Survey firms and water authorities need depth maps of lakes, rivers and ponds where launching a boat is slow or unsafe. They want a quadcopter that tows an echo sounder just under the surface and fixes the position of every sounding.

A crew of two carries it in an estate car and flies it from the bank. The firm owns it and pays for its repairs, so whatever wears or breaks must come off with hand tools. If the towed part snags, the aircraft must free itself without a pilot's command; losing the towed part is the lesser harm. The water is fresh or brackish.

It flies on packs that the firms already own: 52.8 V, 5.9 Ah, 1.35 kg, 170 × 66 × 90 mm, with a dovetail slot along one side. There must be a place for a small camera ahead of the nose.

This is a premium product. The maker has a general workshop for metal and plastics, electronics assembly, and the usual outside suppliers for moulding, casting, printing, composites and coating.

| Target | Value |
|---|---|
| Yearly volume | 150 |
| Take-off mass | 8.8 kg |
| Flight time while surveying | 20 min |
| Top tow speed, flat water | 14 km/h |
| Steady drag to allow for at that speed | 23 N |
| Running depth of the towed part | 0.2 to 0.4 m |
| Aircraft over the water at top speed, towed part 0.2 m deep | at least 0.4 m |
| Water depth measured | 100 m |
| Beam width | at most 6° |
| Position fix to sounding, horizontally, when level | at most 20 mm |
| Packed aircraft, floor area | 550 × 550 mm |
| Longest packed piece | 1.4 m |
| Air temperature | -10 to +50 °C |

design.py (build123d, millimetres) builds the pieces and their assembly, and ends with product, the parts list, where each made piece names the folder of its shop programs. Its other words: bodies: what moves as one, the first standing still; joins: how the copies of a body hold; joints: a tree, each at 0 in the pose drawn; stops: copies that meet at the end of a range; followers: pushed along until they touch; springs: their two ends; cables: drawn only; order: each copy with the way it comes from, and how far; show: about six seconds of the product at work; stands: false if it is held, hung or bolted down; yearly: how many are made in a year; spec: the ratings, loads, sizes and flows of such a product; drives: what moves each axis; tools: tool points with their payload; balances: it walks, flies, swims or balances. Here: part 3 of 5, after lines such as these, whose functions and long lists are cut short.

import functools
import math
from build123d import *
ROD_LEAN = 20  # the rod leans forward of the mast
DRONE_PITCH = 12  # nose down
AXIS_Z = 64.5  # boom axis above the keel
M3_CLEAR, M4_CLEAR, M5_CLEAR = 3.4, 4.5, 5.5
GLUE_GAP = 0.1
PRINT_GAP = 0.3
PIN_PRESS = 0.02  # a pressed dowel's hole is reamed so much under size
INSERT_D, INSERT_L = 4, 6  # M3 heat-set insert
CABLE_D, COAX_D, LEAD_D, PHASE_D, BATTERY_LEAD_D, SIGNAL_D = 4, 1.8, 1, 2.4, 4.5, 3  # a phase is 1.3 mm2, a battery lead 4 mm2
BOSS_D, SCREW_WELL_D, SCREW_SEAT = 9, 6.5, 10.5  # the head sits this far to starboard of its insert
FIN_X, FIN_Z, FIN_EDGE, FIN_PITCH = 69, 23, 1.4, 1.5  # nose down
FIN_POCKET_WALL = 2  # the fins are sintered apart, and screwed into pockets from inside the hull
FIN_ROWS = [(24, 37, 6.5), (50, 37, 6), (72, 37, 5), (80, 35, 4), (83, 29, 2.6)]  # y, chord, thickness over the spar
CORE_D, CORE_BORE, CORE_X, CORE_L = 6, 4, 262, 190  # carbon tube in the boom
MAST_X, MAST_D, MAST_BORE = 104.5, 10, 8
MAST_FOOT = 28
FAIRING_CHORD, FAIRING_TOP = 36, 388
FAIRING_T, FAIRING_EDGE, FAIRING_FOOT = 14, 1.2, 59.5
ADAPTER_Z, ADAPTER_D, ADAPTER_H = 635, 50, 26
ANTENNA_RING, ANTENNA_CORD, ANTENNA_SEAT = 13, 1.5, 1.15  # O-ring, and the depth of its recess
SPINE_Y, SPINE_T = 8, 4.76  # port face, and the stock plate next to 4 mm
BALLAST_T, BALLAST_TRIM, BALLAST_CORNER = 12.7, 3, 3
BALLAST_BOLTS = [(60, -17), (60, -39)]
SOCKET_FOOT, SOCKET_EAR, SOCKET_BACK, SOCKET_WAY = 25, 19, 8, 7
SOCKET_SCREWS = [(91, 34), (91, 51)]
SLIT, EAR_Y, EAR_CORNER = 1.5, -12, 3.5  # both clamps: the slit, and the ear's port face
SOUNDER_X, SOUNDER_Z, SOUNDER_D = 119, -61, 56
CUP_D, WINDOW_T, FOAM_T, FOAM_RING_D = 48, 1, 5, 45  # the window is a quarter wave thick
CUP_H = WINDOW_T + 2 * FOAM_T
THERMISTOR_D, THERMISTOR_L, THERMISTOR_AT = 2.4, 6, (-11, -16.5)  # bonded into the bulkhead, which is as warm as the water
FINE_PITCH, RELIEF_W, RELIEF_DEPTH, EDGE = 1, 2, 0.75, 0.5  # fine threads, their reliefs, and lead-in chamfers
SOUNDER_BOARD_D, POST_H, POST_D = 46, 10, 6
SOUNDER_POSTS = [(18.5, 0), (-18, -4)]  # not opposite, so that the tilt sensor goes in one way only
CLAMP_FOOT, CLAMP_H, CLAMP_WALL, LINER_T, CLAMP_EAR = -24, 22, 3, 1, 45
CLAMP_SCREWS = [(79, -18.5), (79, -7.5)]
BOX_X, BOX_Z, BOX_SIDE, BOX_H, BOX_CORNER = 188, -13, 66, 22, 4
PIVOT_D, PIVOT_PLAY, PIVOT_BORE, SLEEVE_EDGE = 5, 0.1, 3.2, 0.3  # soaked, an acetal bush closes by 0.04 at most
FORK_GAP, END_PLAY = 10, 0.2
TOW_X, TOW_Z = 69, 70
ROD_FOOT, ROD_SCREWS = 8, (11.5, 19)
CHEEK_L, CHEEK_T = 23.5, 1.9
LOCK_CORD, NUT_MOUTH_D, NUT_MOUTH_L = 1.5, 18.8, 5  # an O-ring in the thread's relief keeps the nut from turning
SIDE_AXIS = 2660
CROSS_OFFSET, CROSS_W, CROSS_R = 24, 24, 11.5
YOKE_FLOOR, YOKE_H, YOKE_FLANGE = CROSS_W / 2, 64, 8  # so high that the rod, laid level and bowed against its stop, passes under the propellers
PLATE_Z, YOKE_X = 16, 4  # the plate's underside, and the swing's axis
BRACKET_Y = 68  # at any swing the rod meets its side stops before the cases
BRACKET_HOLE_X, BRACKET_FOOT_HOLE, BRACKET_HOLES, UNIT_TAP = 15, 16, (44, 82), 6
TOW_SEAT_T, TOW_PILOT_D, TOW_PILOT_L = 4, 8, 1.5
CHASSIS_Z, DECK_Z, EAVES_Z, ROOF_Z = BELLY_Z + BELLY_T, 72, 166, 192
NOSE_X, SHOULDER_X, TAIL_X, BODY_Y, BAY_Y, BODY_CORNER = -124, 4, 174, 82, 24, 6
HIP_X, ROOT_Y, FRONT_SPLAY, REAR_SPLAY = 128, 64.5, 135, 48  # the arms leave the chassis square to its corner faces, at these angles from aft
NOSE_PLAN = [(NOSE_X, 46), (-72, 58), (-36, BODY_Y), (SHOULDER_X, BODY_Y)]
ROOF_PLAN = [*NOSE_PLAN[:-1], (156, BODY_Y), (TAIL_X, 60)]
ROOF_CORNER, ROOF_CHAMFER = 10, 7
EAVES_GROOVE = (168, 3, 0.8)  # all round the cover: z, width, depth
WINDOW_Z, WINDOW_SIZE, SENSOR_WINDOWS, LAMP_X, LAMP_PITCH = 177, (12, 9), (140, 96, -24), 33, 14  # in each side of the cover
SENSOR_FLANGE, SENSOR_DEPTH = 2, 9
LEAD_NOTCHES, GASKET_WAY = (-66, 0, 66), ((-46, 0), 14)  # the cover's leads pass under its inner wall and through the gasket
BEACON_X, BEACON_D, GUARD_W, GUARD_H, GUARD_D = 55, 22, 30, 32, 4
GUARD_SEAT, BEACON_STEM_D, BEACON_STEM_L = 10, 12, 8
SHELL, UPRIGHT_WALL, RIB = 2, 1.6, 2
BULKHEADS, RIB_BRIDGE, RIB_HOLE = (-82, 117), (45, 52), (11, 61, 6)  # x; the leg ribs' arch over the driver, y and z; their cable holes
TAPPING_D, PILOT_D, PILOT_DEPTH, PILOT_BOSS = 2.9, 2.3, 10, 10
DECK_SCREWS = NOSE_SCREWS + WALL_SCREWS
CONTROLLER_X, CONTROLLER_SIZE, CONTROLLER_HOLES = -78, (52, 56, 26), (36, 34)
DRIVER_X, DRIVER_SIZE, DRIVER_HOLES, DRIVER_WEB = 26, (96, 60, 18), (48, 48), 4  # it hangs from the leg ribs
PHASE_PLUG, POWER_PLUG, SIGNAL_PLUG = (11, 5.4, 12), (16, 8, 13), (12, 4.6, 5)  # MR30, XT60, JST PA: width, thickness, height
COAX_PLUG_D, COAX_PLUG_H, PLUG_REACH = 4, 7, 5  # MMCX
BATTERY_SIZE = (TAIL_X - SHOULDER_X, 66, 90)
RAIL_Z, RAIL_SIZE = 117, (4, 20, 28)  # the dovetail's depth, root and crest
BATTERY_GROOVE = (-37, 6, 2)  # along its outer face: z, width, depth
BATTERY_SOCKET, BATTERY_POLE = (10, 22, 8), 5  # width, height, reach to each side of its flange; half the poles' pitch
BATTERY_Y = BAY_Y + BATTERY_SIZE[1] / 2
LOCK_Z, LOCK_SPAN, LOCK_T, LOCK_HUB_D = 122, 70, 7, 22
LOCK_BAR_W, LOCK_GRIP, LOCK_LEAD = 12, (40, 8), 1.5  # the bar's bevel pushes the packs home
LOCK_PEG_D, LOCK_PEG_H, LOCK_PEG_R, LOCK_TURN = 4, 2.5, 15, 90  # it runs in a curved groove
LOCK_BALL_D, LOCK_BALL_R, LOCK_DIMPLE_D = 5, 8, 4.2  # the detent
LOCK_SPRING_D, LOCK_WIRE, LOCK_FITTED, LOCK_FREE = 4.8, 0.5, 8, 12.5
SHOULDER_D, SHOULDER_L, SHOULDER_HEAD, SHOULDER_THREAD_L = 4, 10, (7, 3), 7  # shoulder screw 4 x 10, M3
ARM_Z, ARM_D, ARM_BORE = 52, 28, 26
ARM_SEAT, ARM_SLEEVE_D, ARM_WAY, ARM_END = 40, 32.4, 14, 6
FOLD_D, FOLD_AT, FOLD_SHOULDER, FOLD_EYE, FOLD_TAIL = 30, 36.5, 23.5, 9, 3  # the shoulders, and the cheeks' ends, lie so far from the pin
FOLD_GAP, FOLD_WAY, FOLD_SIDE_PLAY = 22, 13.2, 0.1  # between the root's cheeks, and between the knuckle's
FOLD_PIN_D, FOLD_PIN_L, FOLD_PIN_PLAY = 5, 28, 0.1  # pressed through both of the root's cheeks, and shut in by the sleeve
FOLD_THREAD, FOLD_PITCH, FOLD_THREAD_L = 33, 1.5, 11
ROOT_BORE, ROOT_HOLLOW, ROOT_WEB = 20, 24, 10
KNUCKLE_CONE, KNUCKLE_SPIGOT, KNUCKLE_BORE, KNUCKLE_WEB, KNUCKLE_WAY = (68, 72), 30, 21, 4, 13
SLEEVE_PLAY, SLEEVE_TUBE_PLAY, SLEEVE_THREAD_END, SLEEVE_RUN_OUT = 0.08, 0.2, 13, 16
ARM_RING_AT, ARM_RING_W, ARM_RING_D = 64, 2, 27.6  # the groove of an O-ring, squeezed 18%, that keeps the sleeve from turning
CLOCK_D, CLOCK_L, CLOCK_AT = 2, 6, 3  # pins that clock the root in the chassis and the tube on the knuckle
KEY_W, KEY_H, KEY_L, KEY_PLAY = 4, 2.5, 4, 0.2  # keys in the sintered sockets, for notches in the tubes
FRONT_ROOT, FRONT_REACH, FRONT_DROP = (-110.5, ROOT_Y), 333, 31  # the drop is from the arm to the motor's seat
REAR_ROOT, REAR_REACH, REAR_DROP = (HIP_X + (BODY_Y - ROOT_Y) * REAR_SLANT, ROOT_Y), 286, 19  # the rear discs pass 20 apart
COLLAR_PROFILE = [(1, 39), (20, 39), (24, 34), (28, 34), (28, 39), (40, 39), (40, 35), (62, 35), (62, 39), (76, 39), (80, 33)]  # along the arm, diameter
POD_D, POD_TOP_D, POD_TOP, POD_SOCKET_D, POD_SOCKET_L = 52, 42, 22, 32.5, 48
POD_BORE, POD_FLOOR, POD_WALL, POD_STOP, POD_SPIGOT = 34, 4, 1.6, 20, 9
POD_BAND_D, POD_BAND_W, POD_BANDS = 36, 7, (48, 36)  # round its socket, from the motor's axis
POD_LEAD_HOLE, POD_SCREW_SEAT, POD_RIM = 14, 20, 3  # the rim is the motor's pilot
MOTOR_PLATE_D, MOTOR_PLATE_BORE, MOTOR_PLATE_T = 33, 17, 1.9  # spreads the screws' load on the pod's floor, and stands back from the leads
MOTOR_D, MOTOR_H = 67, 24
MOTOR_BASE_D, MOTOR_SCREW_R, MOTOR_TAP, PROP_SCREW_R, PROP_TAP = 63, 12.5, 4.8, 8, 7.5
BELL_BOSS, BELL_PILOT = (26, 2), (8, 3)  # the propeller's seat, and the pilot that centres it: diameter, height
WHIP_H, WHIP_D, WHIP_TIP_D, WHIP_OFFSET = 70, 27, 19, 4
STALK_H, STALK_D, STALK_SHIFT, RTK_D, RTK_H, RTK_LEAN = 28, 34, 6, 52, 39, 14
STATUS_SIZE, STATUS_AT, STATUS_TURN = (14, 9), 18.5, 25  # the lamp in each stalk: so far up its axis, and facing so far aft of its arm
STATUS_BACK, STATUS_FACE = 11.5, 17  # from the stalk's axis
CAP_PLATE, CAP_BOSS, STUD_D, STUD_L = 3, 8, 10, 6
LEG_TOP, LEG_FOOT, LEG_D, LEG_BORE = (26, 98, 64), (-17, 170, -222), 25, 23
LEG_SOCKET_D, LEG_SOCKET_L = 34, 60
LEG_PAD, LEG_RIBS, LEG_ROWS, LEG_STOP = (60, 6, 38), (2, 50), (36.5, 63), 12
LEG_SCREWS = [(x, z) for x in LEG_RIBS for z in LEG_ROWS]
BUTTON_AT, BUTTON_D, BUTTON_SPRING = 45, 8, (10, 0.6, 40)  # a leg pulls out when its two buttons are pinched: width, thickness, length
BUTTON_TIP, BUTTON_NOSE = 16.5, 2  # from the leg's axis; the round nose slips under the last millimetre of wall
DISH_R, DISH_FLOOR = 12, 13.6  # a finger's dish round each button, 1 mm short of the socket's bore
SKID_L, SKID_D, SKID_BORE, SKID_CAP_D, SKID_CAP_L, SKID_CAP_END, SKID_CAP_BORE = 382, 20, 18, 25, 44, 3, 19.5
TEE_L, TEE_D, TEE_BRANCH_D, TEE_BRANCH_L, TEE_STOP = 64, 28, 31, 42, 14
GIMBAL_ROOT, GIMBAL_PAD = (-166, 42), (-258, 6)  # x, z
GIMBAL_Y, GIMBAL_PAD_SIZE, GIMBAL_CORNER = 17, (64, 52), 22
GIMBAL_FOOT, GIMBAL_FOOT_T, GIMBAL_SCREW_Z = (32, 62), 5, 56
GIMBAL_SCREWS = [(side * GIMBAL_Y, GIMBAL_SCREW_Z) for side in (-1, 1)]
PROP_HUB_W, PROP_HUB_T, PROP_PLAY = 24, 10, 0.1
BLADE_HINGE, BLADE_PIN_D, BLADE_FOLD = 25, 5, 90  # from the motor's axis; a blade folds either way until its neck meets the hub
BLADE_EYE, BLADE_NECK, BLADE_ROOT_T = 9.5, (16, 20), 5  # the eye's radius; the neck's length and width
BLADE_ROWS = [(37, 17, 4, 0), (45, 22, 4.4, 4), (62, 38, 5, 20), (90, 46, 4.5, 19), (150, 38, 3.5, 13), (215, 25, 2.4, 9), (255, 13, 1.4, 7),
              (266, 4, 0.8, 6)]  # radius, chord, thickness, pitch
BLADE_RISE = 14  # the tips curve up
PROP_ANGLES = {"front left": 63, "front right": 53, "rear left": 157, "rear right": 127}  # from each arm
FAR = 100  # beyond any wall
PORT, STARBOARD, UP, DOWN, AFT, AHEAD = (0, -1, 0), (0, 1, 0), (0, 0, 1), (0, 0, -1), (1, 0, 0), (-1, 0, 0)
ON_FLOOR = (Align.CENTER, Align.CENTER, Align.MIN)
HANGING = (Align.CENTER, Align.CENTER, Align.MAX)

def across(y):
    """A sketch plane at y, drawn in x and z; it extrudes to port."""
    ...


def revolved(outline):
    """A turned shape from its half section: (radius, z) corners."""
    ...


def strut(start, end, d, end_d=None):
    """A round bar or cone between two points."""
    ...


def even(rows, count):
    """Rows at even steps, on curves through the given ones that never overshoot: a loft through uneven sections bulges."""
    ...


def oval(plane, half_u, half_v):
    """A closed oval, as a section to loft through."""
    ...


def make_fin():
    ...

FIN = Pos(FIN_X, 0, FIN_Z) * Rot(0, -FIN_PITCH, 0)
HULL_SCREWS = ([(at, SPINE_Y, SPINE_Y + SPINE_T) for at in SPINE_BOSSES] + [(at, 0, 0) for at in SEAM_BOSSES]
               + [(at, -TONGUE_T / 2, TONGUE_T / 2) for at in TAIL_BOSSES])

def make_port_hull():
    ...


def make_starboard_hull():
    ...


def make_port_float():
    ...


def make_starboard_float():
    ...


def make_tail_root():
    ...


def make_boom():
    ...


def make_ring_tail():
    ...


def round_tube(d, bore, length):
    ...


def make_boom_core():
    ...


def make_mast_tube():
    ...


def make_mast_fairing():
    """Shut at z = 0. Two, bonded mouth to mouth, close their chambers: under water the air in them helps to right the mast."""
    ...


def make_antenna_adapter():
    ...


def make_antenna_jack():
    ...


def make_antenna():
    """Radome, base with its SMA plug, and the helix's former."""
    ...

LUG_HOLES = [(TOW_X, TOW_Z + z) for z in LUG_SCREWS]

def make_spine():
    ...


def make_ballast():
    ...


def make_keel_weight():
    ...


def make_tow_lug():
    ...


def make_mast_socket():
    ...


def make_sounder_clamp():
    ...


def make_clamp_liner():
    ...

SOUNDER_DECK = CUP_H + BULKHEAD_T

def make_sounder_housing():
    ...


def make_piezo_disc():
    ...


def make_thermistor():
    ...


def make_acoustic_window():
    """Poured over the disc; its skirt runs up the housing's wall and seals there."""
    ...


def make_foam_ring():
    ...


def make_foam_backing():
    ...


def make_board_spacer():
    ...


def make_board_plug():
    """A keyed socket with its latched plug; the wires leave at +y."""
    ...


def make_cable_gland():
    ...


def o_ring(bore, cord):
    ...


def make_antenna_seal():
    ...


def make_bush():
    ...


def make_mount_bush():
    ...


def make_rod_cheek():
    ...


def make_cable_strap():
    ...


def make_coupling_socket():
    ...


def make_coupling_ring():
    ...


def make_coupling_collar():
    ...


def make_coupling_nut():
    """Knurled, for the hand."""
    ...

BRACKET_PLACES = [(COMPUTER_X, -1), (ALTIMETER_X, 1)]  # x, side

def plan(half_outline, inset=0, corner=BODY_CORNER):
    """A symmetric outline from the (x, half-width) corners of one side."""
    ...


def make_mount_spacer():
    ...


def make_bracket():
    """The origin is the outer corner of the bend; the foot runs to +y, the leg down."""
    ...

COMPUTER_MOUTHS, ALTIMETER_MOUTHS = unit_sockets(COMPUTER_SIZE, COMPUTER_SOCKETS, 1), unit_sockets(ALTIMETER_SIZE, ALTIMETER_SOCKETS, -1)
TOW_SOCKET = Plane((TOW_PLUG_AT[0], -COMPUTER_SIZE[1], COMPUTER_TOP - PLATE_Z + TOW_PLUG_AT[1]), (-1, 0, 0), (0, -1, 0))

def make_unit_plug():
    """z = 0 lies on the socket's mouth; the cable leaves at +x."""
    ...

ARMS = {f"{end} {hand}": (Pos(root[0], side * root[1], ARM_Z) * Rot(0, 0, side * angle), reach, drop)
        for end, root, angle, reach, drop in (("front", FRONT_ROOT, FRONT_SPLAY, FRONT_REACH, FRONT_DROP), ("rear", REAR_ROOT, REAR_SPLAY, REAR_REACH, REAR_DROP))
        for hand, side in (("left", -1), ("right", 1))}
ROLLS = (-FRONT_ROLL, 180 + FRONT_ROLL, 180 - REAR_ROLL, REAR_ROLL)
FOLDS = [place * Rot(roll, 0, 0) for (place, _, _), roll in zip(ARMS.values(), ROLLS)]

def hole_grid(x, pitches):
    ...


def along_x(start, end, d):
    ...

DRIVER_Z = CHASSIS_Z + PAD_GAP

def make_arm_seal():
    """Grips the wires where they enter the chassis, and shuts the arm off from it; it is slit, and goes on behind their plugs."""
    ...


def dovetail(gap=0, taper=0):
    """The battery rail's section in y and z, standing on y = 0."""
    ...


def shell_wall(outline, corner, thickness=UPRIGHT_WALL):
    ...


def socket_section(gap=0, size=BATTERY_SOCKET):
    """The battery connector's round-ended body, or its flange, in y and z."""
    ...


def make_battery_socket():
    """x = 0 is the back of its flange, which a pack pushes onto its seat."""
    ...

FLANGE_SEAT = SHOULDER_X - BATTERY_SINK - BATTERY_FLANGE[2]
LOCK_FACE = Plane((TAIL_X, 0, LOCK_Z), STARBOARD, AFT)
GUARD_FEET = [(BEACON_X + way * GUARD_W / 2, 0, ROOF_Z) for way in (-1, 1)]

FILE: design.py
LAMP_LENSES = (-LAMP_PITCH / 2, LAMP_PITCH / 2)

def make_top_cover():
    height = ROOF_Z - EAVES_Z
    with BuildPart() as room:
        extrude(Plane.XY.offset(EAVES_Z) * plan(ROOF_PLAN, SHELL, ROOF_CORNER), amount=height - SHELL)
        chamfer(room.edges().group_by(Axis.Z)[-1], ROOF_CHAMFER - 1)
        with Locations(*[(x, y, EAVES_Z) for x, y in DECK_SCREWS]):
            Cylinder(PILOT_BOSS / 2, height, align=ON_FLOOR, mode=Mode.SUBTRACT)
        # a wall over the nose's back, which presses its gasket
        with BuildSketch(Plane.XY.offset(EAVES_Z)):
            add(shell_wall(NOSE_PLAN, ROOF_CORNER))
            with Locations((SHOULDER_X - 2 * ROOF_CORNER, 0)):
                Rectangle(FAR, 2 * FAR, align=(Align.MIN, Align.CENTER), mode=Mode.INTERSECT)
        extrude(amount=height, mode=Mode.SUBTRACT)
        with Locations(*GUARD_FEET):
            Cylinder(GUARD_D / 2 + SHELL, GUARD_SEAT + SHELL, align=HANGING, mode=Mode.SUBTRACT)
    with BuildPart() as cover:
        extrude(Plane.XY.offset(EAVES_Z) * plan(ROOF_PLAN, corner=ROOF_CORNER), amount=height)
        chamfer(cover.edges().group_by(Axis.Z)[-1], ROOF_CHAMFER)
        add(room.part, mode=Mode.SUBTRACT)
        groove_z, groove_w, groove_depth = EAVES_GROOVE
        extrude(Plane.XY.offset(groove_z) * shell_wall(ROOF_PLAN, ROOF_CORNER, groove_depth), amount=groove_w, dir=UP, mode=Mode.SUBTRACT)
        with Locations(*[(x, y, ROOF_Z) for x, y in DECK_SCREWS]):
            CounterBoreHole(M3_CLEAR / 2, SCREW_WELL_D / 2, height - SHELL)
        # side windows, notches for their leads, and the seats of the beacon and its guard
        for side in (1, -1):
            with BuildSketch(across(side * BODY_Y)):
                with Locations(*[(x, WINDOW_Z) for x in (*SENSOR_WINDOWS, *[LAMP_X + x for x in LAMP_LENSES])]):
                    SlotOverall(*[size + 2 * GLUE_GAP for size in WINDOW_SIZE])
            extrude(amount=SHELL, both=True, mode=Mode.SUBTRACT)
        with BuildSketch(Plane.YZ.offset(SHOULDER_X)):
            with Locations(*[(y, EAVES_Z) for y in LEAD_NOTCHES]):
                SlotCenterToCenter(2, SIGNAL_D, rotation=90)
        extrude(amount=2 * SHELL, both=True, mode=Mode.SUBTRACT)
        with Locations((BEACON_X, 0, ROOF_Z)):
            Hole(BEACON_STEM_D / 2 + GLUE_GAP, SHELL)
        with Locations(*GUARD_FEET):
            Hole(GUARD_D / 2 + GLUE_GAP, GUARD_SEAT)
    return cover.part


def side_unit(lenses):
    """A sealed case on the inside of the cover's wall, at z = 0, with its lenses through it."""
    length, height = (size + 2 * SENSOR_FLANGE for size in WINDOW_SIZE)
    with BuildPart() as unit:
        Box(length + lenses[-1] - lenses[0], height, SENSOR_DEPTH, align=HANGING)
        with BuildSketch():
            with Locations(*[(x, 0) for x in lenses]):
                SlotOverall(*WINDOW_SIZE)
        extrude(amount=SHELL)
    return unit.part


def make_side_sensor():
    return side_unit([0])


def make_side_lamp():
    return side_unit(LAMP_LENSES)


def make_beacon():
    """z = 0 lies on the roof."""
    stem, dome = BEACON_STEM_D / 2, BEACON_D / 2
    return revolved([(0, -BEACON_STEM_L), (stem, -BEACON_STEM_L), (stem, 0), (dome, 0), (dome - 3, 6), (0, 6)])


GUARD_LEG = GUARD_SEAT + GUARD_H - GUARD_W / 2


def make_beacon_guard():
    """A hoop of rod; z = 0 lies at its ends."""
    half = GUARD_W / 2
    with BuildPart() as guard:
        with BuildLine(Plane.XZ):
            Line((-half, 0), (-half, GUARD_LEG))
            RadiusArc((-half, GUARD_LEG), (half, GUARD_LEG), half)
            Line((half, GUARD_LEG), (half, 0))
        with BuildSketch():
            with Locations((-half, 0)):
                Circle(GUARD_D / 2)
        sweep()
    return guard.part


def make_battery():
    """Its rail's slot is in the face at y = 0; z = 0 is its middle, and it goes into either bay."""
    length, width, height = BATTERY_SIZE
    groove_z, groove_w, groove_depth = BATTERY_GROOVE
    with BuildPart() as battery:
        Box(*BATTERY_SIZE, align=(Align.MIN, Align.MIN, Align.CENTER))
        chamfer(battery.edges(), 4)
        extrude(Plane.YZ * dovetail(PRINT_GAP), amount=length - 4, dir=(1, 0, 0), mode=Mode.SUBTRACT)
        extrude(Pos(0, width / 2) * (Plane.YZ * socket_section(PRINT_GAP)), amount=BATTERY_SOCKET[2], dir=(1, 0, 0), mode=Mode.SUBTRACT)
        with Locations((length, 0.7 * width, 0)):
            Box(4, width / 4, height / 2, mode=Mode.SUBTRACT)
        with Locations((length / 2, width, -groove_z)):
            Box(length, 2 * groove_depth, groove_w, mode=Mode.SUBTRACT)
    return battery.part


def make_battery_lock():
    """A cross bar behind both batteries, which push it against its screw's head; z = 0 is its inner face. It turns a quarter, from dimple to dimple."""
    height = SHOULDER_L + SHOULDER_HEAD[1] - END_PLAY
    with BuildPart() as lock:
        with BuildSketch():
            SlotOverall(LOCK_SPAN, LOCK_BAR_W)
        extrude(amount=LOCK_T)
        chamfer(lock.edges().group_by(Axis.Z)[0], LOCK_LEAD)
        with BuildSketch():
            SlotOverall(*LOCK_GRIP, rotation=90)
        extrude(amount=LOCK_T)
        Cylinder(LOCK_HUB_D / 2, height, align=ON_FLOOR)
        with Locations((0, LOCK_PEG_R)):
            Cylinder(LOCK_PEG_D / 2, LOCK_PEG_H, align=HANGING)
        chamfer(lock.edges().group_by(Axis.Z)[0], SLEEVE_EDGE)
        with Locations((0, -LOCK_BALL_R), (-LOCK_BALL_R, 0)):
            Cone(LOCK_DIMPLE_D / 2, 0, LOCK_DIMPLE_D / 2, align=ON_FLOOR, mode=Mode.SUBTRACT)
        with Locations((0, 0, height)):
            CounterBoreHole((SHOULDER_D + PRINT_GAP) / 2, SHOULDER_HEAD[0] / 2 + PRINT_GAP, SHOULDER_HEAD[1])
    return lock.part


def make_lock_spring():
    return round_tube(LOCK_SPRING_D, LOCK_SPRING_D - 2 * LOCK_WIRE, LOCK_FITTED)


def make_lock_ball():
    with BuildPart() as ball:
        Sphere(LOCK_BALL_D / 2)
    return ball.part


def make_lock_screw():
    return shoulder_screw((SHOULDER_D, SHOULDER_L), SHOULDER_HEAD, (3, SHOULDER_THREAD_L))


def keyed_plug(width, thickness, height):
    """z = 0 lies on its socket's mouth; two cut corners let it in one way only."""
    with BuildPart() as plug:
        with Locations((0, 0, -PLUG_REACH)):
            Box(width, thickness, PLUG_REACH + height, align=ON_FLOOR)
        chamfer(plug.edges().filter_by(Axis.Z).group_by(Axis.X)[-1], thickness / 4)
    return plug.part


def make_phase_plug():
    return keyed_plug(*PHASE_PLUG)


def make_power_plug():
    return keyed_plug(*POWER_PLUG)


def make_signal_plug():
    return keyed_plug(*SIGNAL_PLUG)


def make_coax_plug():
    plug = COAX_PLUG_D / 2
    return revolved([(0, -PLUG_REACH), (plug - EDGE, -PLUG_REACH), (plug - EDGE, 0), (plug, 0), (plug, COAX_PLUG_H), (0, COAX_PLUG_H)])


def mouth(point, way):
    """A socket that opens that way; it lies athwart the carrier where it can."""
    return Plane(point, AFT if way[1] else STARBOARD, way).location


# The sockets, from the middle of each case's underside
# Driver: each motor's, each battery's, the controller's and the payload's. Controller: the driver's, each battery's, each side's sensors', the beacon's and the cameras'.
PHASE_MOUTHS = [mouth((way * DRIVER_SIZE[0] / 2, side * 14, 10), (way, 0, 0)) for way in (-1, 1) for side in (-1, 1)]
POWER_MOUTHS = [mouth((-41, side * 20, DRIVER_SIZE[2]), UP) for side in (-1, 1)]
DRIVER_MOUTHS = [mouth((-41, 0, DRIVER_SIZE[2]), UP), mouth((37, -DRIVER_SIZE[1] / 2, 10), PORT)]
CONTROLLER_MOUTHS = [mouth((CONTROLLER_SIZE[0] / 2, 0, 16), AFT),
                     *[mouth((x, y, CONTROLLER_SIZE[2]), UP) for x, y in ((16, -18), (16, 18), (0, -18), (0, 18), (8, 0), (-16, 0))]]
COAX_MOUTHS = [mouth((CONTROLLER_SIZE[0] / 2, side * y, 14), AFT) for y in (21, RIB_HOLE[0]) for side in (-1, 1)]


def electronics_case(size, *sockets):
    """A case with its sockets: each kind is a plug and the places where it goes in."""
    with BuildPart() as case:
        Box(*size, align=ON_FLOOR)
        fillet(case.edges().filter_by(Axis.Z), 3)
        for plug, places in sockets:
            with Locations(*places):
                add(plug, mode=Mode.SUBTRACT)
    return case.part


def make_flight_controller():
    with BuildPart() as controller:
        add(electronics_case(CONTROLLER_SIZE, (make_signal_plug(), CONTROLLER_MOUTHS), (make_coax_plug(), COAX_MOUTHS)))
        with Locations(*hole_grid(0, CONTROLLER_HOLES)):
            Cylinder(3 / 2, UNIT_TAP, align=ON_FLOOR, mode=Mode.SUBTRACT)
    return controller.part


def make_motor_driver():
    with BuildPart() as driver:
        add(electronics_case(DRIVER_SIZE, (make_phase_plug(), PHASE_MOUTHS), (make_power_plug(), POWER_MOUTHS), (make_signal_plug(), DRIVER_MOUTHS)))
        with Locations(*[Pos(x, y) * Rot(180, 0, 0) for x, y in hole_grid(0, DRIVER_HOLES)]):
            CounterBoreHole(M3_CLEAR / 2, SCREW_WELL_D / 2, DRIVER_SIZE[2] - DRIVER_WEB)
    return driver.part


def make_gimbal_bracket():
    """The empty camera mount ahead of the nose."""
    (root_x, root_z), (pad_x, pad_z) = GIMBAL_ROOT, GIMBAL_PAD
    with BuildPart() as bracket:
        with Locations((NOSE_X, 0, GIMBAL_FOOT[0])):
            Box(GIMBAL_FOOT_T, 2 * GIMBAL_Y + 12, GIMBAL_FOOT[1] - GIMBAL_FOOT[0], align=(Align.MAX, Align.CENTER, Align.MIN))
        with BuildSketch(Plane.XY.offset(pad_z)):
            with Locations((pad_x, 0)):
                RectangleRounded(*GIMBAL_PAD_SIZE, GIMBAL_CORNER)
                Circle(GIMBAL_Y - 8, mode=Mode.SUBTRACT)
        extrude(amount=5)
        for y in (-GIMBAL_Y, GIMBAL_Y):
            add(strut((NOSE_X - 1, y, root_z), (root_x - 4, y, root_z), 9))
            add(strut((root_x, y, root_z), (pad_x + 16, y, pad_z + 2), 8))
            add(strut((pad_x + 6, y, pad_z + 1), (pad_x + 6, y, pad_z - 24), 17, 8))
        add(strut((root_x + 6, -GIMBAL_Y, root_z), (root_x + 6, GIMBAL_Y, root_z), 7))
        with Locations(*[Plane((NOSE_X, y, z), z_dir=(1, 0, 0)) for y, z in GIMBAL_SCREWS]):
            Hole(M3_CLEAR / 2, 2 * GIMBAL_FOOT_T)
    return bracket.part


# ================================================================ carrier: arms, motors, propellers
ROOT_FLOOR, KNUCKLE_FLOOR, TUBE_START = FOLD_AT - FOLD_SHOULDER, FOLD_AT + FOLD_SHOULDER, KNUCKLE_CONE[1]
FOLD_RANGE = 2 * math.degrees(math.atan(2 * FOLD_SHOULDER / FOLD_D))  # until the two shoulders meet


def make_arm_root():
    """The fold's fixed half, along z from the chassis: a spigot, the lock sleeve's thread, and a fork. The pin lies along y."""
    spigot, thread, body, tip = ARM_D / 2, FOLD_THREAD / 2, FOLD_D / 2, FOLD_AT + FOLD_EYE
    with BuildPart() as root:
        add(revolved([(ROOT_HOLLOW / 2, -ARM_SEAT), (spigot - EDGE, -ARM_SEAT), (spigot, EDGE - ARM_SEAT), (spigot, 0), (thread, 0), (thread, FOLD_THREAD_L - 1),
                      (thread - 1, FOLD_THREAD_L), (body, FOLD_THREAD_L), (body, tip - 1), (body - 1, tip), (ROOT_BORE / 2, tip), (ROOT_BORE / 2, -ROOT_WEB),
                      (ROOT_HOLLOW / 2, -ROOT_WEB)]))
        with Locations((0, 0, ROOT_FLOOR)):
            Box(FAR, FOLD_GAP, FAR, align=ON_FLOOR, mode=Mode.SUBTRACT)
        add(strut((0, -FOLD_D, FOLD_AT), (0, FOLD_D, FOLD_AT), FOLD_PIN_D - PIN_PRESS), mode=Mode.SUBTRACT)
        add(strut((0, 0, -CLOCK_AT), (0, FOLD_D, -CLOCK_AT), CLOCK_D), mode=Mode.SUBTRACT)
    return root.part


def make_arm_knuckle():
    """The moving half, which folds toward +x. Its tails meet the root's floor when the arm is straight; the wires pass between its cheeks."""
    body, spigot, end, web = FOLD_D / 2, ARM_BORE / 2 - GLUE_GAP, TUBE_START + KNUCKLE_SPIGOT, KNUCKLE_FLOOR + KNUCKLE_WEB
    with BuildPart() as knuckle:
        add(revolved([(KNUCKLE_WAY / 2, ROOT_FLOOR), (body, ROOT_FLOOR), (body, KNUCKLE_CONE[0]), (ARM_D / 2, TUBE_START), (spigot, TUBE_START), (spigot, end - EDGE),
                      (spigot - EDGE, end), (KNUCKLE_BORE / 2, end), (KNUCKLE_BORE / 2, web), (KNUCKLE_WAY / 2, web)]))
        with Locations((0, 0, ARM_RING_AT - ARM_RING_W / 2)):
            add(round_tube(FOLD_THREAD, ARM_RING_D, ARM_RING_W), mode=Mode.SUBTRACT)
        with Locations((0, 0, KNUCKLE_FLOOR)):
            Box(FAR, FOLD_WAY, FAR, align=HANGING, mode=Mode.SUBTRACT)
            with GridLocations(0, FOLD_GAP - 2 * FOLD_SIDE_PLAY + FOLD_D, 1, 2):
                Box(FAR, FOLD_D, FAR, align=HANGING, mode=Mode.SUBTRACT)
        with Locations((-FOLD_TAIL, 0, FOLD_AT - FOLD_EYE)):
            Box(FAR, FAR, FAR, align=(Align.MIN, Align.CENTER, Align.MAX), mode=Mode.SUBTRACT)
        add(strut((0, -FOLD_D, FOLD_AT), (0, FOLD_D, FOLD_AT), FOLD_PIN_D + FOLD_PIN_PLAY), mode=Mode.SUBTRACT)
        add(strut((0, 0, TUBE_START + CLOCK_AT), (0, FOLD_D, TUBE_START + CLOCK_AT), CLOCK_D), mode=Mode.SUBTRACT)
    return knuckle.part


# The lock sleeve's bore, along the arm and across: from its thread's run-out, over the fold, and down the knuckle's cone to the tube.
CONE_RATE = (KNUCKLE_CONE[1] - KNUCKLE_CONE[0]) / (FOLD_D - ARM_D)
SLEEVE_BORE = [(SLEEVE_RUN_OUT, FOLD_THREAD - FOLD_PITCH), (SLEEVE_RUN_OUT + 2, FOLD_D + SLEEVE_PLAY), (KNUCKLE_CONE[0] - SLEEVE_PLAY * CONE_RATE, FOLD_D + SLEEVE_PLAY),
               (KNUCKLE_CONE[1] - SLEEVE_TUBE_PLAY * CONE_RATE, ARM_D + SLEEVE_TUBE_PLAY), (COLLAR_PROFILE[-1][0], ARM_D + SLEEVE_TUBE_PLAY)]


def make_arm_collar():
    """The lock sleeve: screwed onto the root, it draws the knuckle's cone tight. Unscrewed, it slides out along the arm and frees the fold.

    It is of the fold's own alloy, so that it stays tight in sun and frost; thread and cone are greased.
    """
    thread = [(COLLAR_PROFILE[0][0], FOLD_THREAD), (SLEEVE_THREAD_END, FOLD_THREAD), (SLEEVE_THREAD_END, FOLD_THREAD - FOLD_PITCH)]
    return revolved([(d / 2, z) for z, d in COLLAR_PROFILE + (thread + SLEEVE_BORE)[::-1]])


def make_arm_ring():
    return o_ring(ARM_RING_D, LOCK_CORD)


def notched_tube(d, bore, length, notches):
    """Each notch: the z of the tube's end, its angle from +x, and the width of its key."""
    with BuildPart() as tube:
        add(round_tube(d, bore, length))
        for z, angle, width in notches:
            with Locations(Rot(0, 0, angle) * Pos(d / 2, 0, z)):
                Box(2 * KEY_H, width + KEY_PLAY, 2 * (KEY_L + 1), mode=Mode.SUBTRACT)
    return tube.part


def keyed_seat(d):
    """The room for a tube whose end lies on z = 0, with a key left standing at +x."""
    with BuildPart() as seat:
        Cylinder(d / 2 + GLUE_GAP, FAR, align=ON_FLOOR)
        with Locations((d / 2, 0, 0)):
            Box(2 * KEY_H, KEY_W, 2 * KEY_L, mode=Mode.SUBTRACT)
    return seat.part


def arm_tube(reach, rolls):
    """Notched for the pod's key, and for the knuckle's pin on the left and on the right arm."""
    length = reach - POD_STOP - TUBE_START
    return notched_tube(ARM_D, ARM_BORE, length, [(length, 0, KEY_W), *[(0, 90 + roll, CLOCK_D) for roll in rolls]])


def make_front_arm():
    return arm_tube(FRONT_REACH, ROLLS[:2])


def make_rear_arm():
    return arm_tube(REAR_REACH, ROLLS[2:])


MOTOR_SCREWS = [tuple(Vector(MOTOR_SCREW_R, 0).rotate(Axis.Z, 45 + 90 * k))[:2] for k in range(4)]
POD_SCREW_Z = POD_TOP - POD_SPIGOT / 2


def motor_pod(drop):
    """On the motor's axis, at the arm's height; the arm comes from -x."""
    flank = [(MOTOR_D / 2, 3 - drop), (POD_D / 2, 9 - drop), (POD_TOP_D / 2, POD_TOP - POD_SPIGOT)]
    with BuildPart() as pod:
        add(revolved([(0, -drop), (MOTOR_D / 2, -drop), *flank, (POD_TOP_D / 2, POD_TOP), (0, POD_TOP)]))
        add(revolved([(0, POD_FLOOR - drop), (MOTOR_D / 2 - 3 * POD_WALL, POD_FLOOR - drop), *[(r - POD_WALL, z - 1) for r, z in flank[1:]], (0, POD_TOP - POD_SPIGOT - 1)]), mode=Mode.SUBTRACT)
        add(along_x(-POD_SOCKET_L, -POD_BORE / 3, POD_SOCKET_D))
        for x in POD_BANDS:
            add(along_x(-x, POD_BAND_W - x, POD_BAND_D))
        with Locations((0, 0, -drop - POD_RIM)):
            add(round_tube(MOTOR_D, MOTOR_BASE_D + PRINT_GAP, POD_RIM))
        with Locations(Plane((-POD_STOP, 0, 0), STARBOARD, AHEAD)):
            add(keyed_seat(ARM_D), mode=Mode.SUBTRACT)
        add(along_x(-POD_STOP, 0, ARM_WAY), mode=Mode.SUBTRACT)
        with Locations((0, 0, POD_FLOOR - drop)):
            Cylinder(POD_BORE / 2, FAR, align=ON_FLOOR, mode=Mode.SUBTRACT)
        Hole(POD_LEAD_HOLE / 2)
        with Locations(*MOTOR_SCREWS):
            Hole(M3_CLEAR / 2)
        add(strut((0, 0, POD_SCREW_Z), (POD_D, 0, POD_SCREW_Z), M3_CLEAR), mode=Mode.SUBTRACT)
        add(strut((POD_SCREW_SEAT, 0, POD_SCREW_Z), (POD_D, 0, POD_SCREW_Z), SCREW_WELL_D), mode=Mode.SUBTRACT)
    return pod.part


def make_front_pod():
    return motor_pod(FRONT_DROP)


def make_rear_pod():
    return motor_pod(REAR_DROP)


def make_motor_plate():
    with BuildPart() as plate:
        add(round_tube(MOTOR_PLATE_D, MOTOR_PLATE_BORE, MOTOR_PLATE_T))
        with Locations(*MOTOR_SCREWS):
            Hole(PIVOT_BORE / 2)
    return plate.part


def pod_plug():
    """The spigot under a pod's cap, with the boss of its screw; z = 0 lies on the pod."""
    radius = POD_BORE / 2 - PRINT_GAP / 2
    with BuildPart() as plug:
        Cylinder(POD_TOP_D / 2, CAP_PLATE, align=ON_FLOOR)
        with BuildSketch():
            Circle(radius)
            with BuildSketch(mode=Mode.SUBTRACT):
                Circle(radius - SHELL)
                with Locations((radius, 0)):
                    Rectangle(2 * CAP_BOSS, CAP_BOSS, mode=Mode.SUBTRACT)
        extrude(amount=-POD_SPIGOT)
        add(strut((radius - CAP_BOSS, 0, -POD_SPIGOT / 2), (POD_D, 0, -POD_SPIGOT / 2), PILOT_D), mode=Mode.SUBTRACT)
    return plug.part


def make_pod_cap():
    with BuildPart() as cap:
        add(pod_plug())
        with Locations((-WHIP_OFFSET, 0, 0)):
            Hole(STUD_D / 2)
    return cap.part


def stalk_turn(side):
    """From a rear arm's direction to aft."""
    return Rot(0, 0, -REAR_SPLAY * side)


def stalk_top(side):
    """Where an RTK antenna stands on its stalk, leaning aft."""
    return stalk_turn(side) * Rot(0, RTK_LEAN, 0) * Pos(STALK_SHIFT, 0, STALK_H)


def lamp_place(side):
    """On a stalk's axis, with x along it and z out through the lamp."""
    foot = Vector(0, 0, CAP_PLATE)
    axis, out = stalk_top(side).position - foot, Vector(AFT).rotate(Axis.Z, -STATUS_TURN * side)
    return Plane(foot + axis.normalized() * STATUS_AT, axis, axis.cross(out).cross(axis))


def rtk_stalk(side):
    top = stalk_top(side)
    with BuildPart() as stalk:
        add(pod_plug())
        add(Solid.make_loft([Wire.make_circle(STALK_D / 2 + 2, Plane(stalk_turn(side)).offset(CAP_PLATE)), Wire.make_circle(STALK_D / 2, Plane(top))]))
        add(Solid.make_loft([Wire.make_circle(POD_BORE / 2 - CAP_BOSS - 1, Plane(stalk_turn(side))), Wire.make_circle(STALK_D / 2 - 3, Plane(top).offset(-CAP_PLATE))]), mode=Mode.SUBTRACT)
        with Locations(top):
            Hole(STUD_D / 2, 2 * CAP_PLATE)
        with BuildSketch(lamp_place(side).offset(STATUS_BACK - SHELL)):
            SlotOverall(*[size + 2 * GLUE_GAP for size in STATUS_SIZE])
        extrude(amount=STATUS_FACE - STATUS_BACK + 2 * SHELL, mode=Mode.SUBTRACT)
    return stalk.part


def make_left_stalk():
    return rtk_stalk(-1)


def make_right_stalk():
    return rtk_stalk(1)


def make_status_lamp():
    """z = 0 is its back."""
    with BuildPart() as lamp:
        with BuildSketch():
            SlotOverall(*STATUS_SIZE)
        extrude(amount=STATUS_FACE - STATUS_BACK)
        fillet(lamp.edges().group_by(Axis.Z)[-1], 1)
    return lamp.part


def make_radio_antenna():
    return revolved([(0, -STUD_L), (STUD_D / 2 - GLUE_GAP, -STUD_L), (STUD_D / 2 - GLUE_GAP, 0), (WHIP_D / 2, 0), (WHIP_TIP_D / 2, WHIP_H - 2), (WHIP_TIP_D / 2 - 2, WHIP_H), (0, WHIP_H)])


def make_rtk_antenna():
    return revolved([(0, -STUD_L), (STUD_D / 2 - GLUE_GAP, -STUD_L), (STUD_D / 2 - GLUE_GAP, 0), (RTK_D / 2, 0), (RTK_D / 2, 5), (RTK_D / 2 - 3, RTK_H - 6), (RTK_D / 2 - 8, RTK_H), (0, RTK_H)])


PROP_SCREWS, PROP_SEAT = [(PROP_SCREW_R, 0), (-PROP_SCREW_R, 0)], -MOTOR_H - BELL_BOSS[1]


def make_motor_stator():
    """Base, bearing tube and wound poles of a 6009 outrunner that hangs from z = 0."""
    with BuildPart() as stator:
        add(revolved([(0, 0), (MOTOR_BASE_D / 2, 0), (MOTOR_BASE_D / 2, -5), (16, -5), (16, -16), (9, -16), (9, -17.95), (4.02, -17.95), (4.02, -2), (0, -2)]))
        with BuildSketch(Plane.XY.offset(-7)):
            with PolarLocations(22.5, 24):
                Rectangle(15, 3.4)
        extrude(amount=-9)
        with Locations(*MOTOR_SCREWS):
            Cylinder(3 / 2, MOTOR_TAP, align=HANGING, mode=Mode.SUBTRACT)
    return stator.part


def make_motor_rotor():
    """The bell with its magnets, and the shaft."""
    rim = MOTOR_D / 2
    with BuildPart() as rotor:
        add(revolved([(0, -3), (4, -3), (4, -18), (13, -18), (16, -21.5), (30.5, -21.5), (30.5, -6), (rim, -6), (rim, 3 - MOTOR_H), (rim - 3, -MOTOR_H), (0, -MOTOR_H)]))
        for z, (d, height) in ((-MOTOR_H, BELL_BOSS), (PROP_SEAT, BELL_PILOT)):
            with Locations((0, 0, z)):
                Cylinder(d / 2, height, align=HANGING)
        chamfer(rotor.edges().sort_by(Axis.Z)[0], EDGE)
        with Locations(*[(x, y, PROP_SEAT) for x, y in PROP_SCREWS]):
            Cylinder(3 / 2, PROP_TAP, align=ON_FLOOR, mode=Mode.SUBTRACT)
        with PolarLocations(23, 6):
            Hole(4.5)
    return rotor.part


def propeller_hub():
    """A fork for each blade; z = 0 lies on the motor's bell."""
    with BuildPart() as hub:
        with BuildSketch():
            SlotCenterToCenter(2 * BLADE_HINGE, PROP_HUB_W)
        extrude(amount=-PROP_HUB_T)
        with PolarLocations(BLADE_HINGE - BLADE_NECK[1] / 2, 2):
            with Locations((0, 0, -PROP_HUB_T / 2)):
                Box(FAR, FAR, BLADE_ROOT_T + 2 * PROP_PLAY, align=(Align.MIN, Align.CENTER, Align.CENTER), mode=Mode.SUBTRACT)
        with PolarLocations(BLADE_HINGE, 2):
            Cylinder(BLADE_PIN_D / 2, PROP_HUB_T, align=HANGING)
        Hole((BELL_PILOT[0] + PROP_PLAY / 2) / 2)
        with Locations(*PROP_SCREWS):
            Hole(PIVOT_BORE / 2)
    return hub.part


def make_clockwise_propeller():
    return propeller_hub()


def make_counterclockwise_propeller():
    return propeller_hub()


def blade(hand):
    """Half of a 21 inch propeller, along x from its hinge."""
    (length, width), sections = BLADE_NECK, []
    for radius, chord, thickness, pitch in even(BLADE_ROWS, 20):
        height = ((radius - BLADE_ROWS[0][0]) / (BLADE_ROWS[-1][0] - BLADE_ROWS[0][0])) ** 2 * BLADE_RISE
        chord_line = (0, math.cos(math.radians(pitch)), hand * math.sin(math.radians(pitch)))
        sections.append(oval(Plane((radius - BLADE_HINGE, 0, height), chord_line, (1, 0, 0)), chord / 2, thickness / 2))
    with BuildPart() as piece:
        with BuildSketch():
            Circle(BLADE_EYE)
            side = [(0, BLADE_EYE - 1), (length / 2, width / 2), (length, width / 2)]
            Polygon(*[(x, -y) for x, y in side], *side[::-1], align=None)
            Circle((BLADE_PIN_D + PROP_PLAY) / 2, mode=Mode.SUBTRACT)
        extrude(amount=BLADE_ROOT_T / 2, both=True)
        add(Solid.make_loft(sections))
    return piece.part


def make_clockwise_blade():
    return blade(-1)


def make_counterclockwise_blade():
    return blade(1)


# ================================================================ carrier: legs
LEG_WAY = Vector(LEG_FOOT) - Vector(LEG_TOP)
LEG_L, BUTTON_Z = LEG_WAY.length - LEG_STOP - TEE_STOP, LEG_WAY.length - BUTTON_AT - TEE_STOP
LEG_RAKE = math.degrees(math.asin(-LEG_WAY.X / LEG_WAY.length))
LEG_SPLAY = math.degrees(math.atan2(LEG_WAY.Y, -LEG_WAY.Z))
LEG_TUBE = Pos(LEG_FOOT) * Rot(LEG_SPLAY, 0, 0) * Rot(0, LEG_RAKE, 0) * Pos(0, 0, TEE_STOP)  # the right one's lower end


def make_right_leg_socket():
    top, way = Vector(LEG_TOP), LEG_WAY.normalized()
    with BuildPart() as socket:
        with Locations((LEG_TOP[0], BODY_Y, CHASSIS_Z + 2)):
            Box(*LEG_PAD, align=(Align.CENTER, Align.MIN, Align.MIN))
            Box(LEG_D, LEG_TOP[1] - BODY_Y + 4, LEG_PAD[2] - 6, align=(Align.CENTER, Align.MIN, Align.MIN))
        with Locations(Plane(top, z_dir=way)):
            add(revolved([(0, 0), (LEG_SOCKET_D / 2 - 6, 0), (LEG_SOCKET_D / 2 - 2, 4), (LEG_SOCKET_D / 2 - 2, 0.6 * LEG_SOCKET_L), (LEG_SOCKET_D / 2, 0.6 * LEG_SOCKET_L),
                          (LEG_SOCKET_D / 2, LEG_SOCKET_L - 3), (LEG_SOCKET_D / 2 - 2, LEG_SOCKET_L), (0, LEG_SOCKET_L)]))
        with Locations(LEG_TUBE * Pos(0, 0, LEG_L) * Rot(180, 0, 0)):
            add(keyed_seat(LEG_D), mode=Mode.SUBTRACT)
        with Locations(LEG_TUBE * Pos(0, 0, BUTTON_Z)):
            add(along_x(-LEG_SOCKET_D, LEG_SOCKET_D, BUTTON_D + PRINT_GAP), mode=Mode.SUBTRACT)
            with GridLocations(2 * (DISH_FLOOR + DISH_R), 0, 2, 1):
                Cylinder(DISH_R, LEG_SOCKET_D, rotation=(90, 0, 0), mode=Mode.SUBTRACT)
        with Locations(across(BODY_Y)):
            with Locations(*LEG_SCREWS):
                Hole(M3_CLEAR / 2, 2 * LEG_PAD[1])
    return socket.part


def make_left_leg_socket():
    with BuildPart() as socket:
        add(mirror(make_right_leg_socket(), Plane.XZ, mode=Mode.PRIVATE))
    return socket.part


def make_leg_tube():
    with BuildPart() as tube:
        add(notched_tube(LEG_D, LEG_BORE, LEG_L, [(0, 0, KEY_W), (LEG_L, 0, KEY_W)]))
        with Locations(Plane.YZ.shift_origin((0, 0, BUTTON_Z))):
            Hole((BUTTON_D + GLUE_GAP) / 2)
    return tube.part


def make_leg_button():
    """A V spring with a button on each leg; z = 0 lies on the buttons."""
    width, thickness, length = BUTTON_SPRING
    back = math.sqrt(LEG_BORE ** 2 - width ** 2) / 2
    outside = [(back, BUTTON_D), (back, -BUTTON_D), (2, -length)]
    half = outside + [(2 - thickness, thickness - length)] + [(x - thickness, z) for x, z in outside[1::-1]]
    with BuildPart() as spring:
        with BuildSketch(Plane.XZ):
            Polygon(*half[:3], *[(-x, z) for x, z in half[2::-1] + half[:2:-1]], *half[3:], align=None)
        extrude(amount=width / 2, both=True)
        for way in (-1, 1):
            add(along_x(way * back, way * BUTTON_TIP, BUTTON_D))
        fillet(spring.edges().group_by(Axis.X)[0] + spring.edges().group_by(Axis.X)[-1], BUTTON_NOSE)
    return spring.part


def make_skid_tee():
    """The skid runs along x, the leg rises from it, raked aft."""
    way = Vector(0, 0, 1).rotate(Axis.Y, LEG_RAKE)
    with BuildPart() as tee:
        add(along_x(-TEE_L / 2, TEE_L / 2, TEE_D))
        chamfer(tee.edges().filter_by(GeomType.CIRCLE), 2)
        add(strut((0, 0, 0), way * 12, TEE_D - 4, TEE_BRANCH_D))
        add(strut(way * 12, way * TEE_BRANCH_L, TEE_BRANCH_D))
        add(along_x(-TEE_L, TEE_L, SKID_D + 2 * GLUE_GAP), mode=Mode.SUBTRACT)
        with Locations(Plane(way * TEE_STOP, Vector(AFT).rotate(Axis.Y, LEG_RAKE), way)):
            add(keyed_seat(LEG_D), mode=Mode.SUBTRACT)
    return tee.part


def make_skid():
    return round_tube(SKID_D, SKID_BORE, SKID_L)


def make_skid_cap():
    """z = 0 lies on the tube's end."""
    outside, bore = SKID_CAP_D / 2, SKID_CAP_BORE / 2
    return revolved([(0, 0), (bore, 0), (bore, -SKID_CAP_L), (outside - 1, -SKID_CAP_L), (outside, 2 - SKID_CAP_L), (outside, 0), (outside - 3, SKID_CAP_END), (0, SKID_CAP_END)])


# ================================================================ standard parts
def screw(d, length, head, key):
    """A screw from its head's half section; z = 0 bears on the work."""
    height = head[-1][1]
    with BuildPart() as bolt:
        add(revolved([(0, -length), (0.38 * d, -length), (d / 2, 0.12 * d - length), (d / 2, 0), *head, (0, height)]))
        with BuildSketch(Plane.XY.offset(height)):
            RegularPolygon(key / 2, 6, major_radius=False)
        extrude(amount=-0.55 * height, mode=Mode.SUBTRACT)
    return bolt.part

@functools.cache
def button_screw(d, length):
    across_head, height, key = {2.5: (4.7, 1.4, 1.5), 3: (5.7, 1.65, 2), 4: (7.6, 2.2, 2.5)}[d]
    crown = [(1, 0), (1, 0.15), (0.91, 0.4), (0.7, 0.75), (0.43, 1)]
    return screw(d, length, [(r * across_head / 2, z * height) for r, z in crown], key)


@functools.cache
def cap_screw(d, length):
    across_head, key = {3: (5.5, 2.5), 5: (8.5, 4)}[d]
    return screw(d, length, [(across_head / 2, 0), (across_head / 2, 0.9 * d), (0.45 * across_head, d)], key)


def shoulder_screw(shoulder, head, thread):
    """Each size is a diameter and a length; z = 0 is the end of the shoulder."""
    (d, length), (across_head, height), (size, reach) = shoulder, head, thread
    with BuildPart() as bolt:
        add(revolved([(0, -reach), (size / 2, -reach), (size / 2, -size / 2), (0.37 * size, -size / 2), (0.37 * size, 0), (d / 2, 0), (d / 2, length),
                      (across_head / 2, length), (across_head / 2, length + height), (0, length + height)]))
        with BuildSketch(Plane.XY.offset(length + height)):
            RegularPolygon(d / 4, 6, major_radius=False)
        extrude(amount=-height / 2, mode=Mode.SUBTRACT)
    return bolt.part


@functools.cache
def tapping_screw(length=9.5):
    with BuildPart() as bolt:
        add(revolved([(0, -length), (0.3, -length), (TAPPING_D / 2, 2.3 - length), (TAPPING_D / 2, 0), (2.75, 0), (2.75, 1.4), (1.8, 2.4), (0, 2.4)]))
        with BuildSketch(Plane.XY.offset(2.4)):
            Rectangle(3, 0.7)
            Rectangle(0.7, 3)
        extrude(amount=-1.3, mode=Mode.SUBTRACT)
    return bolt.part


@functools.cache
def lock_nut(d):
    flats, hexagon, height = {3: (5.5, 2.4, 4), 4: (7, 3.2, 5)}[d]
    with BuildPart() as nut:
        with BuildSketch():
            RegularPolygon(flats / 2, 6, major_radius=False)
        extrude(amount=hexagon)
        with Locations((0, 0, hexagon)):
            Cone(0.47 * flats, 0.4 * flats, height - hexagon, align=ON_FLOOR)
        Hole(d / 2)
    return nut.part


@functools.cache
def dowel(d, length):
    with BuildPart() as pin:
        Cylinder(d / 2, length, align=ON_FLOOR)
        chamfer(pin.edges().filter_by(GeomType.CIRCLE), d / 10)
    return pin.part


WASHER_T, M3_WASHER_T = 1, 0.5


def make_ballast_washer():
    return round_tube(10, 5.3, WASHER_T)


def make_m3_washer():
    return round_tube(7, 3.2, M3_WASHER_T)


def make_insert():
    with BuildPart() as insert:
        Cylinder(INSERT_D / 2, INSERT_L, align=HANGING)
        Hole(3 / 2)
    return insert.part


# ================================================================ places
def facing(point, way):
    """A place whose z points that way."""
    return Plane(point, (0, 1, 0) if way[0] else (1, 0, 0), way).location


FISH = Pos(0, 0, AXIS_Z)
LUG = FISH * Pos(TOW_X, 0, TOW_Z)
ROD = LUG * Rot(0, -ROD_LEAN, 0)
HEAD = ROD * Pos(0, 0, SIDE_AXIS)
CROSS = HEAD * Pos(0, 0, CROSS_OFFSET)
SWING = ROD_LEAN - DRONE_PITCH
YOKE = CROSS * Rot(0, SWING, 0)
DRONE = YOKE * Pos(-YOKE_X, 0, YOKE_H - PLATE_Z)
SOUNDER = FISH * Pos(SOUNDER_X, 0, SOUNDER_Z)
SOUNDER_BOARD_Z = SOUNDER_DECK + POST_H
THERMISTOR = SOUNDER * Pos(*THERMISTOR_AT, SOUNDER_DECK - THERMISTOR_L)
BOX = FISH * facing((BOX_X, SPINE_Y, BOX_Z), PORT)
ADAPTER = FISH * Pos(MAST_X, 0, ADAPTER_Z)
SPINE_BACK, BALLAST_FACE = SPINE_Y + SPINE_T, SPINE_Y - 2 * BALLAST_T
SIDES = (-1, 1)
BRACKETS = [DRONE * Pos(x, side * BRACKET_Y, PLATE_Z) * Rot(0, 0, 90 + 90 * side) for x, side in BRACKET_PLACES]
UNIT_PLUGS = [place * mouth.location for place, mouths in zip(BRACKETS, (COMPUTER_MOUTHS, ALTIMETER_MOUTHS)) for mouth in mouths]
TOW_BOOT = BRACKETS[0] * TOW_SOCKET.offset(TOW_SEAT_T).location
BATTERY_SOCKETS = [DRONE * Pos(FLANGE_SEAT, side * BATTERY_Y, RAIL_Z) * Rot(90 - 90 * side, 0, 0) for side in SIDES]
ROOTS = [DRONE * place for place, _, _ in ARMS.values()]
HINGES = [DRONE * fold for fold in FOLDS]
KNUCKLES = [hinge * facing((0, 0, 0), AFT) for hinge in HINGES]
PODS = [root * Pos(reach, 0, 0) for root, (_, reach, _) in zip(ROOTS, ARMS.values())]
MOTORS = [pod * Pos(0, 0, -drop) for pod, (_, _, drop) in zip(PODS, ARMS.values())]
BELLS = [motor * Rot(0, 0, PROP_ANGLES[name]) for motor, name in zip(MOTORS, ARMS)]
BLADES = [bell * Rot(0, 0, turn) * Pos(BLADE_HINGE, 0, PROP_SEAT - PROP_HUB_T / 2) for bell in BELLS for turn in (0, 180)]
LIDS = [pod * Pos(0, 0, POD_TOP) for pod in PODS]
ANTENNAS = [lid * Pos(-WHIP_OFFSET, 0, CAP_PLATE) for lid in LIDS[:2]] + [lid * stalk_top(side) for lid, side in zip(LIDS[2:], SIDES)]
STATUS_LAMPS = [lid * lamp_place(side).offset(STATUS_BACK).location for lid, side in zip(LIDS[2:], SIDES)]
FEET = [DRONE * Pos(LEG_FOOT[0], side * LEG_FOOT[1], LEG_FOOT[2]) * Rot(side * LEG_SPLAY, 0, 0) for side in SIDES]
LEGS = [foot * Rot(0, LEG_RAKE, 0) for foot in FEET]
LOCK = DRONE * LOCK_FACE.location
DRIVER, CONTROLLER = DRONE * Pos(DRIVER_X, 0, DRIVER_Z), DRONE * Pos(CONTROLLER_X, 0, DECK_Z)
PHASE_PLUGS, POWER_PLUGS = ([DRIVER * place for place in mouths] for mouths in (PHASE_MOUTHS, POWER_MOUTHS))
SIGNAL_PLUGS = [DRIVER * place for place in DRIVER_MOUTHS] + [CONTROLLER * place for place in CONTROLLER_MOUTHS]
COAX_PLUGS = [CONTROLLER * place for place in COAX_MOUTHS]
SENSOR_Y = BODY_Y - SHELL
# Each hinge with z along its pin, toward the screw's head.
TOW_PIVOT, SIDE_PIVOT, SWING_PIVOT = (place * facing((0, 0, 0), way) for place, way in ((ROD, PORT), (HEAD, AHEAD), (YOKE, PORT)))
FORK_SCREWS, CHEEK_Y = [TOW_PIVOT, *[ROD * facing((0, 0, z), STARBOARD) for z in ROD_SCREWS]], FORK_GAP / 2 + CHEEK_T
FLIP = Rot(180, 0, 0)

if __name__ == "__main__":
    ballast, cheek, bush, mount_bush, insert, bracket = make_ballast(), make_rod_cheek(), make_bush(), make_mount_bush(), make_insert(), make_bracket()
    socket, collar, nut, spacer, plug = make_coupling_socket(), make_coupling_collar(), make_coupling_nut(), make_board_spacer(), make_board_plug()
    fin, cable_gland, washer, battery, stator, rotor = make_fin(), make_cable_gland(), make_ballast_washer(), make_battery(), make_motor_stator(), make_motor_rotor()
    clockwise, counterclockwise, mount_spacer, arm_collar = make_clockwise_propeller(), make_counterclockwise_propeller(), make_mount_spacer(), make_arm_collar()
    front_arm, rear_arm, front_pod, rear_pod, pod_cap = make_front_arm(), make_rear_arm(), make_front_pod(), make_rear_pod(), make_pod_cap()
    radio_antenna, rtk_antenna, leg_tube, tee, skid, skid_cap = make_radio_antenna(), make_rtk_antenna(), make_leg_tube(), make_skid_tee(), make_skid(), make_skid_cap()
    cable_strap, coupling_ring, unit_plug, battery_socket = make_cable_strap(), make_coupling_ring(), make_unit_plug(), make_battery_socket()
    arm_seal, m3_washer, fairing, arm_root, knuckle, motor_plate = make_arm_seal(), make_m3_washer(), make_mast_fairing(), make_arm_root(), make_arm_knuckle(), make_motor_plate()
    phase_plug, power_plug, signal_plug, coax_plug = make_phase_plug(), make_power_plug(), make_signal_plug(), make_coax_plug()
    side_sensor, side_lamp, leg_button, arm_ring = make_side_sensor(), make_side_lamp(), make_leg_button(), make_arm_ring()
    clockwise_blade, counterclockwise_blade, status_lamp = make_clockwise_blade(), make_counterclockwise_blade(), make_status_lamp()
    assembly = Compound(children=[
        FISH * make_port_hull(),  # Port hull-1
        FISH * make_starboard_hull(),  # Starboard hull-1
        FISH * make_port_float(),  # Port float-1
        FISH * make_starboard_float(),  # Starboard float-1
        *[FISH * FIN * turn * fin for turn in (FLIP, Location())],  # Fin
        *[FISH * facing((FIN_X, side * (FIN_ROWS[0][0] - FIN_POCKET_WALL), FIN_Z), (0, -side, 0)) * tapping_screw() for side in SIDES],  # Fin screw
        *[FISH * facing((x, y, z), STARBOARD) * insert for (x, z), y, _ in HULL_SCREWS],  # Insert
        *[FISH * facing((x, y + SCREW_SEAT, z), STARBOARD) * cap_screw(3, 16) for (x, z), y, _ in HULL_SCREWS],  # Hull screw
        FISH * make_tail_root(),  # Tail root-1
        FISH * make_boom(),  # Boom-1
        FISH * facing((CORE_X, 0, 0), AFT) * make_boom_core(),  # Boom core-1
        FISH * make_ring_tail(),  # Ring tail-1
        FISH * facing((0, SPINE_BACK, 0), PORT) * make_spine(),  # Spine-1
        *[FISH * facing((0, SPINE_Y - k * BALLAST_T, 0), PORT) * ballast for k in range(2)],  # Ballast
        FISH * facing((0, SPINE_BACK + BALLAST_T, 0), PORT) * make_keel_weight(),  # Keel weight-1
        *[FISH * facing((x, BALLAST_FACE, z), PORT) * washer for x, z in BALLAST_BOLTS],  # Ballast washer
        *[FISH * facing((x, BALLAST_FACE - WASHER_T, z), PORT) * cap_screw(5, 40) for x, z in BALLAST_BOLTS],  # Ballast bolt
        LUG * make_tow_lug(),  # Tow lug-1
        *[FISH * facing((x, SPINE_BACK, z), STARBOARD) * button_screw(4, 10) for x, z in LUG_HOLES],  # Lug screw
        FISH * Pos(MAST_X, 0, SOCKET_FOOT) * make_mast_socket(),  # Mast socket-1
        FISH * Pos(SOUNDER_X, 0, CLAMP_FOOT) * make_sounder_clamp(),  # Sounder clamp-1
        FISH * Pos(SOUNDER_X, 0, CLAMP_FOOT) * make_clamp_liner(),  # Clamp liner-1
        *[FISH * facing((x, EAR_Y, z), PORT) * button_screw(4, 25) for x, z in SOCKET_SCREWS + CLAMP_SCREWS],  # Clamp screw
        FISH * Pos(MAST_X, 0, MAST_FOOT) * make_mast_tube(),  # Mast tube-1
        *[FISH * Pos(MAST_X, 0, z) * turn * fairing for z, turn in ((FAIRING_FOOT, Location()), (FAIRING_TOP, FLIP))],  # Mast fairing
        ADAPTER * make_antenna_adapter(),  # Antenna adapter-1
        ADAPTER * Pos(0, 0, ADAPTER_H - ANTENNA_SEAT) * make_antenna_jack(),  # Antenna jack-1
        ADAPTER * Pos(0, 0, ADAPTER_H - ANTENNA_SEAT / 2) * make_antenna_seal(),  # Antenna seal-1
        ADAPTER * Pos(0, 0, ADAPTER_H) * make_antenna(),  # Antenna-1
        SOUNDER * make_sounder_housing(),  # Sounder housing-1
        THERMISTOR * make_thermistor(),  # Thermistor-1
        SOUNDER * make_acoustic_window(),  # Acoustic window-1
        SOUNDER * Pos(0, 0, WINDOW_T) * make_piezo_disc(),  # Piezo disc-1
        SOUNDER * Pos(0, 0, WINDOW_T) * make_foam_ring(),  # Foam ring-1
        SOUNDER * Pos(0, 0, CUP_H - FOAM_T) * make_foam_backing(),  # Foam backing-1
        *[SOUNDER * Pos(x, y, SOUNDER_DECK) * spacer for x, y in SOUNDER_POSTS],  # Board spacer
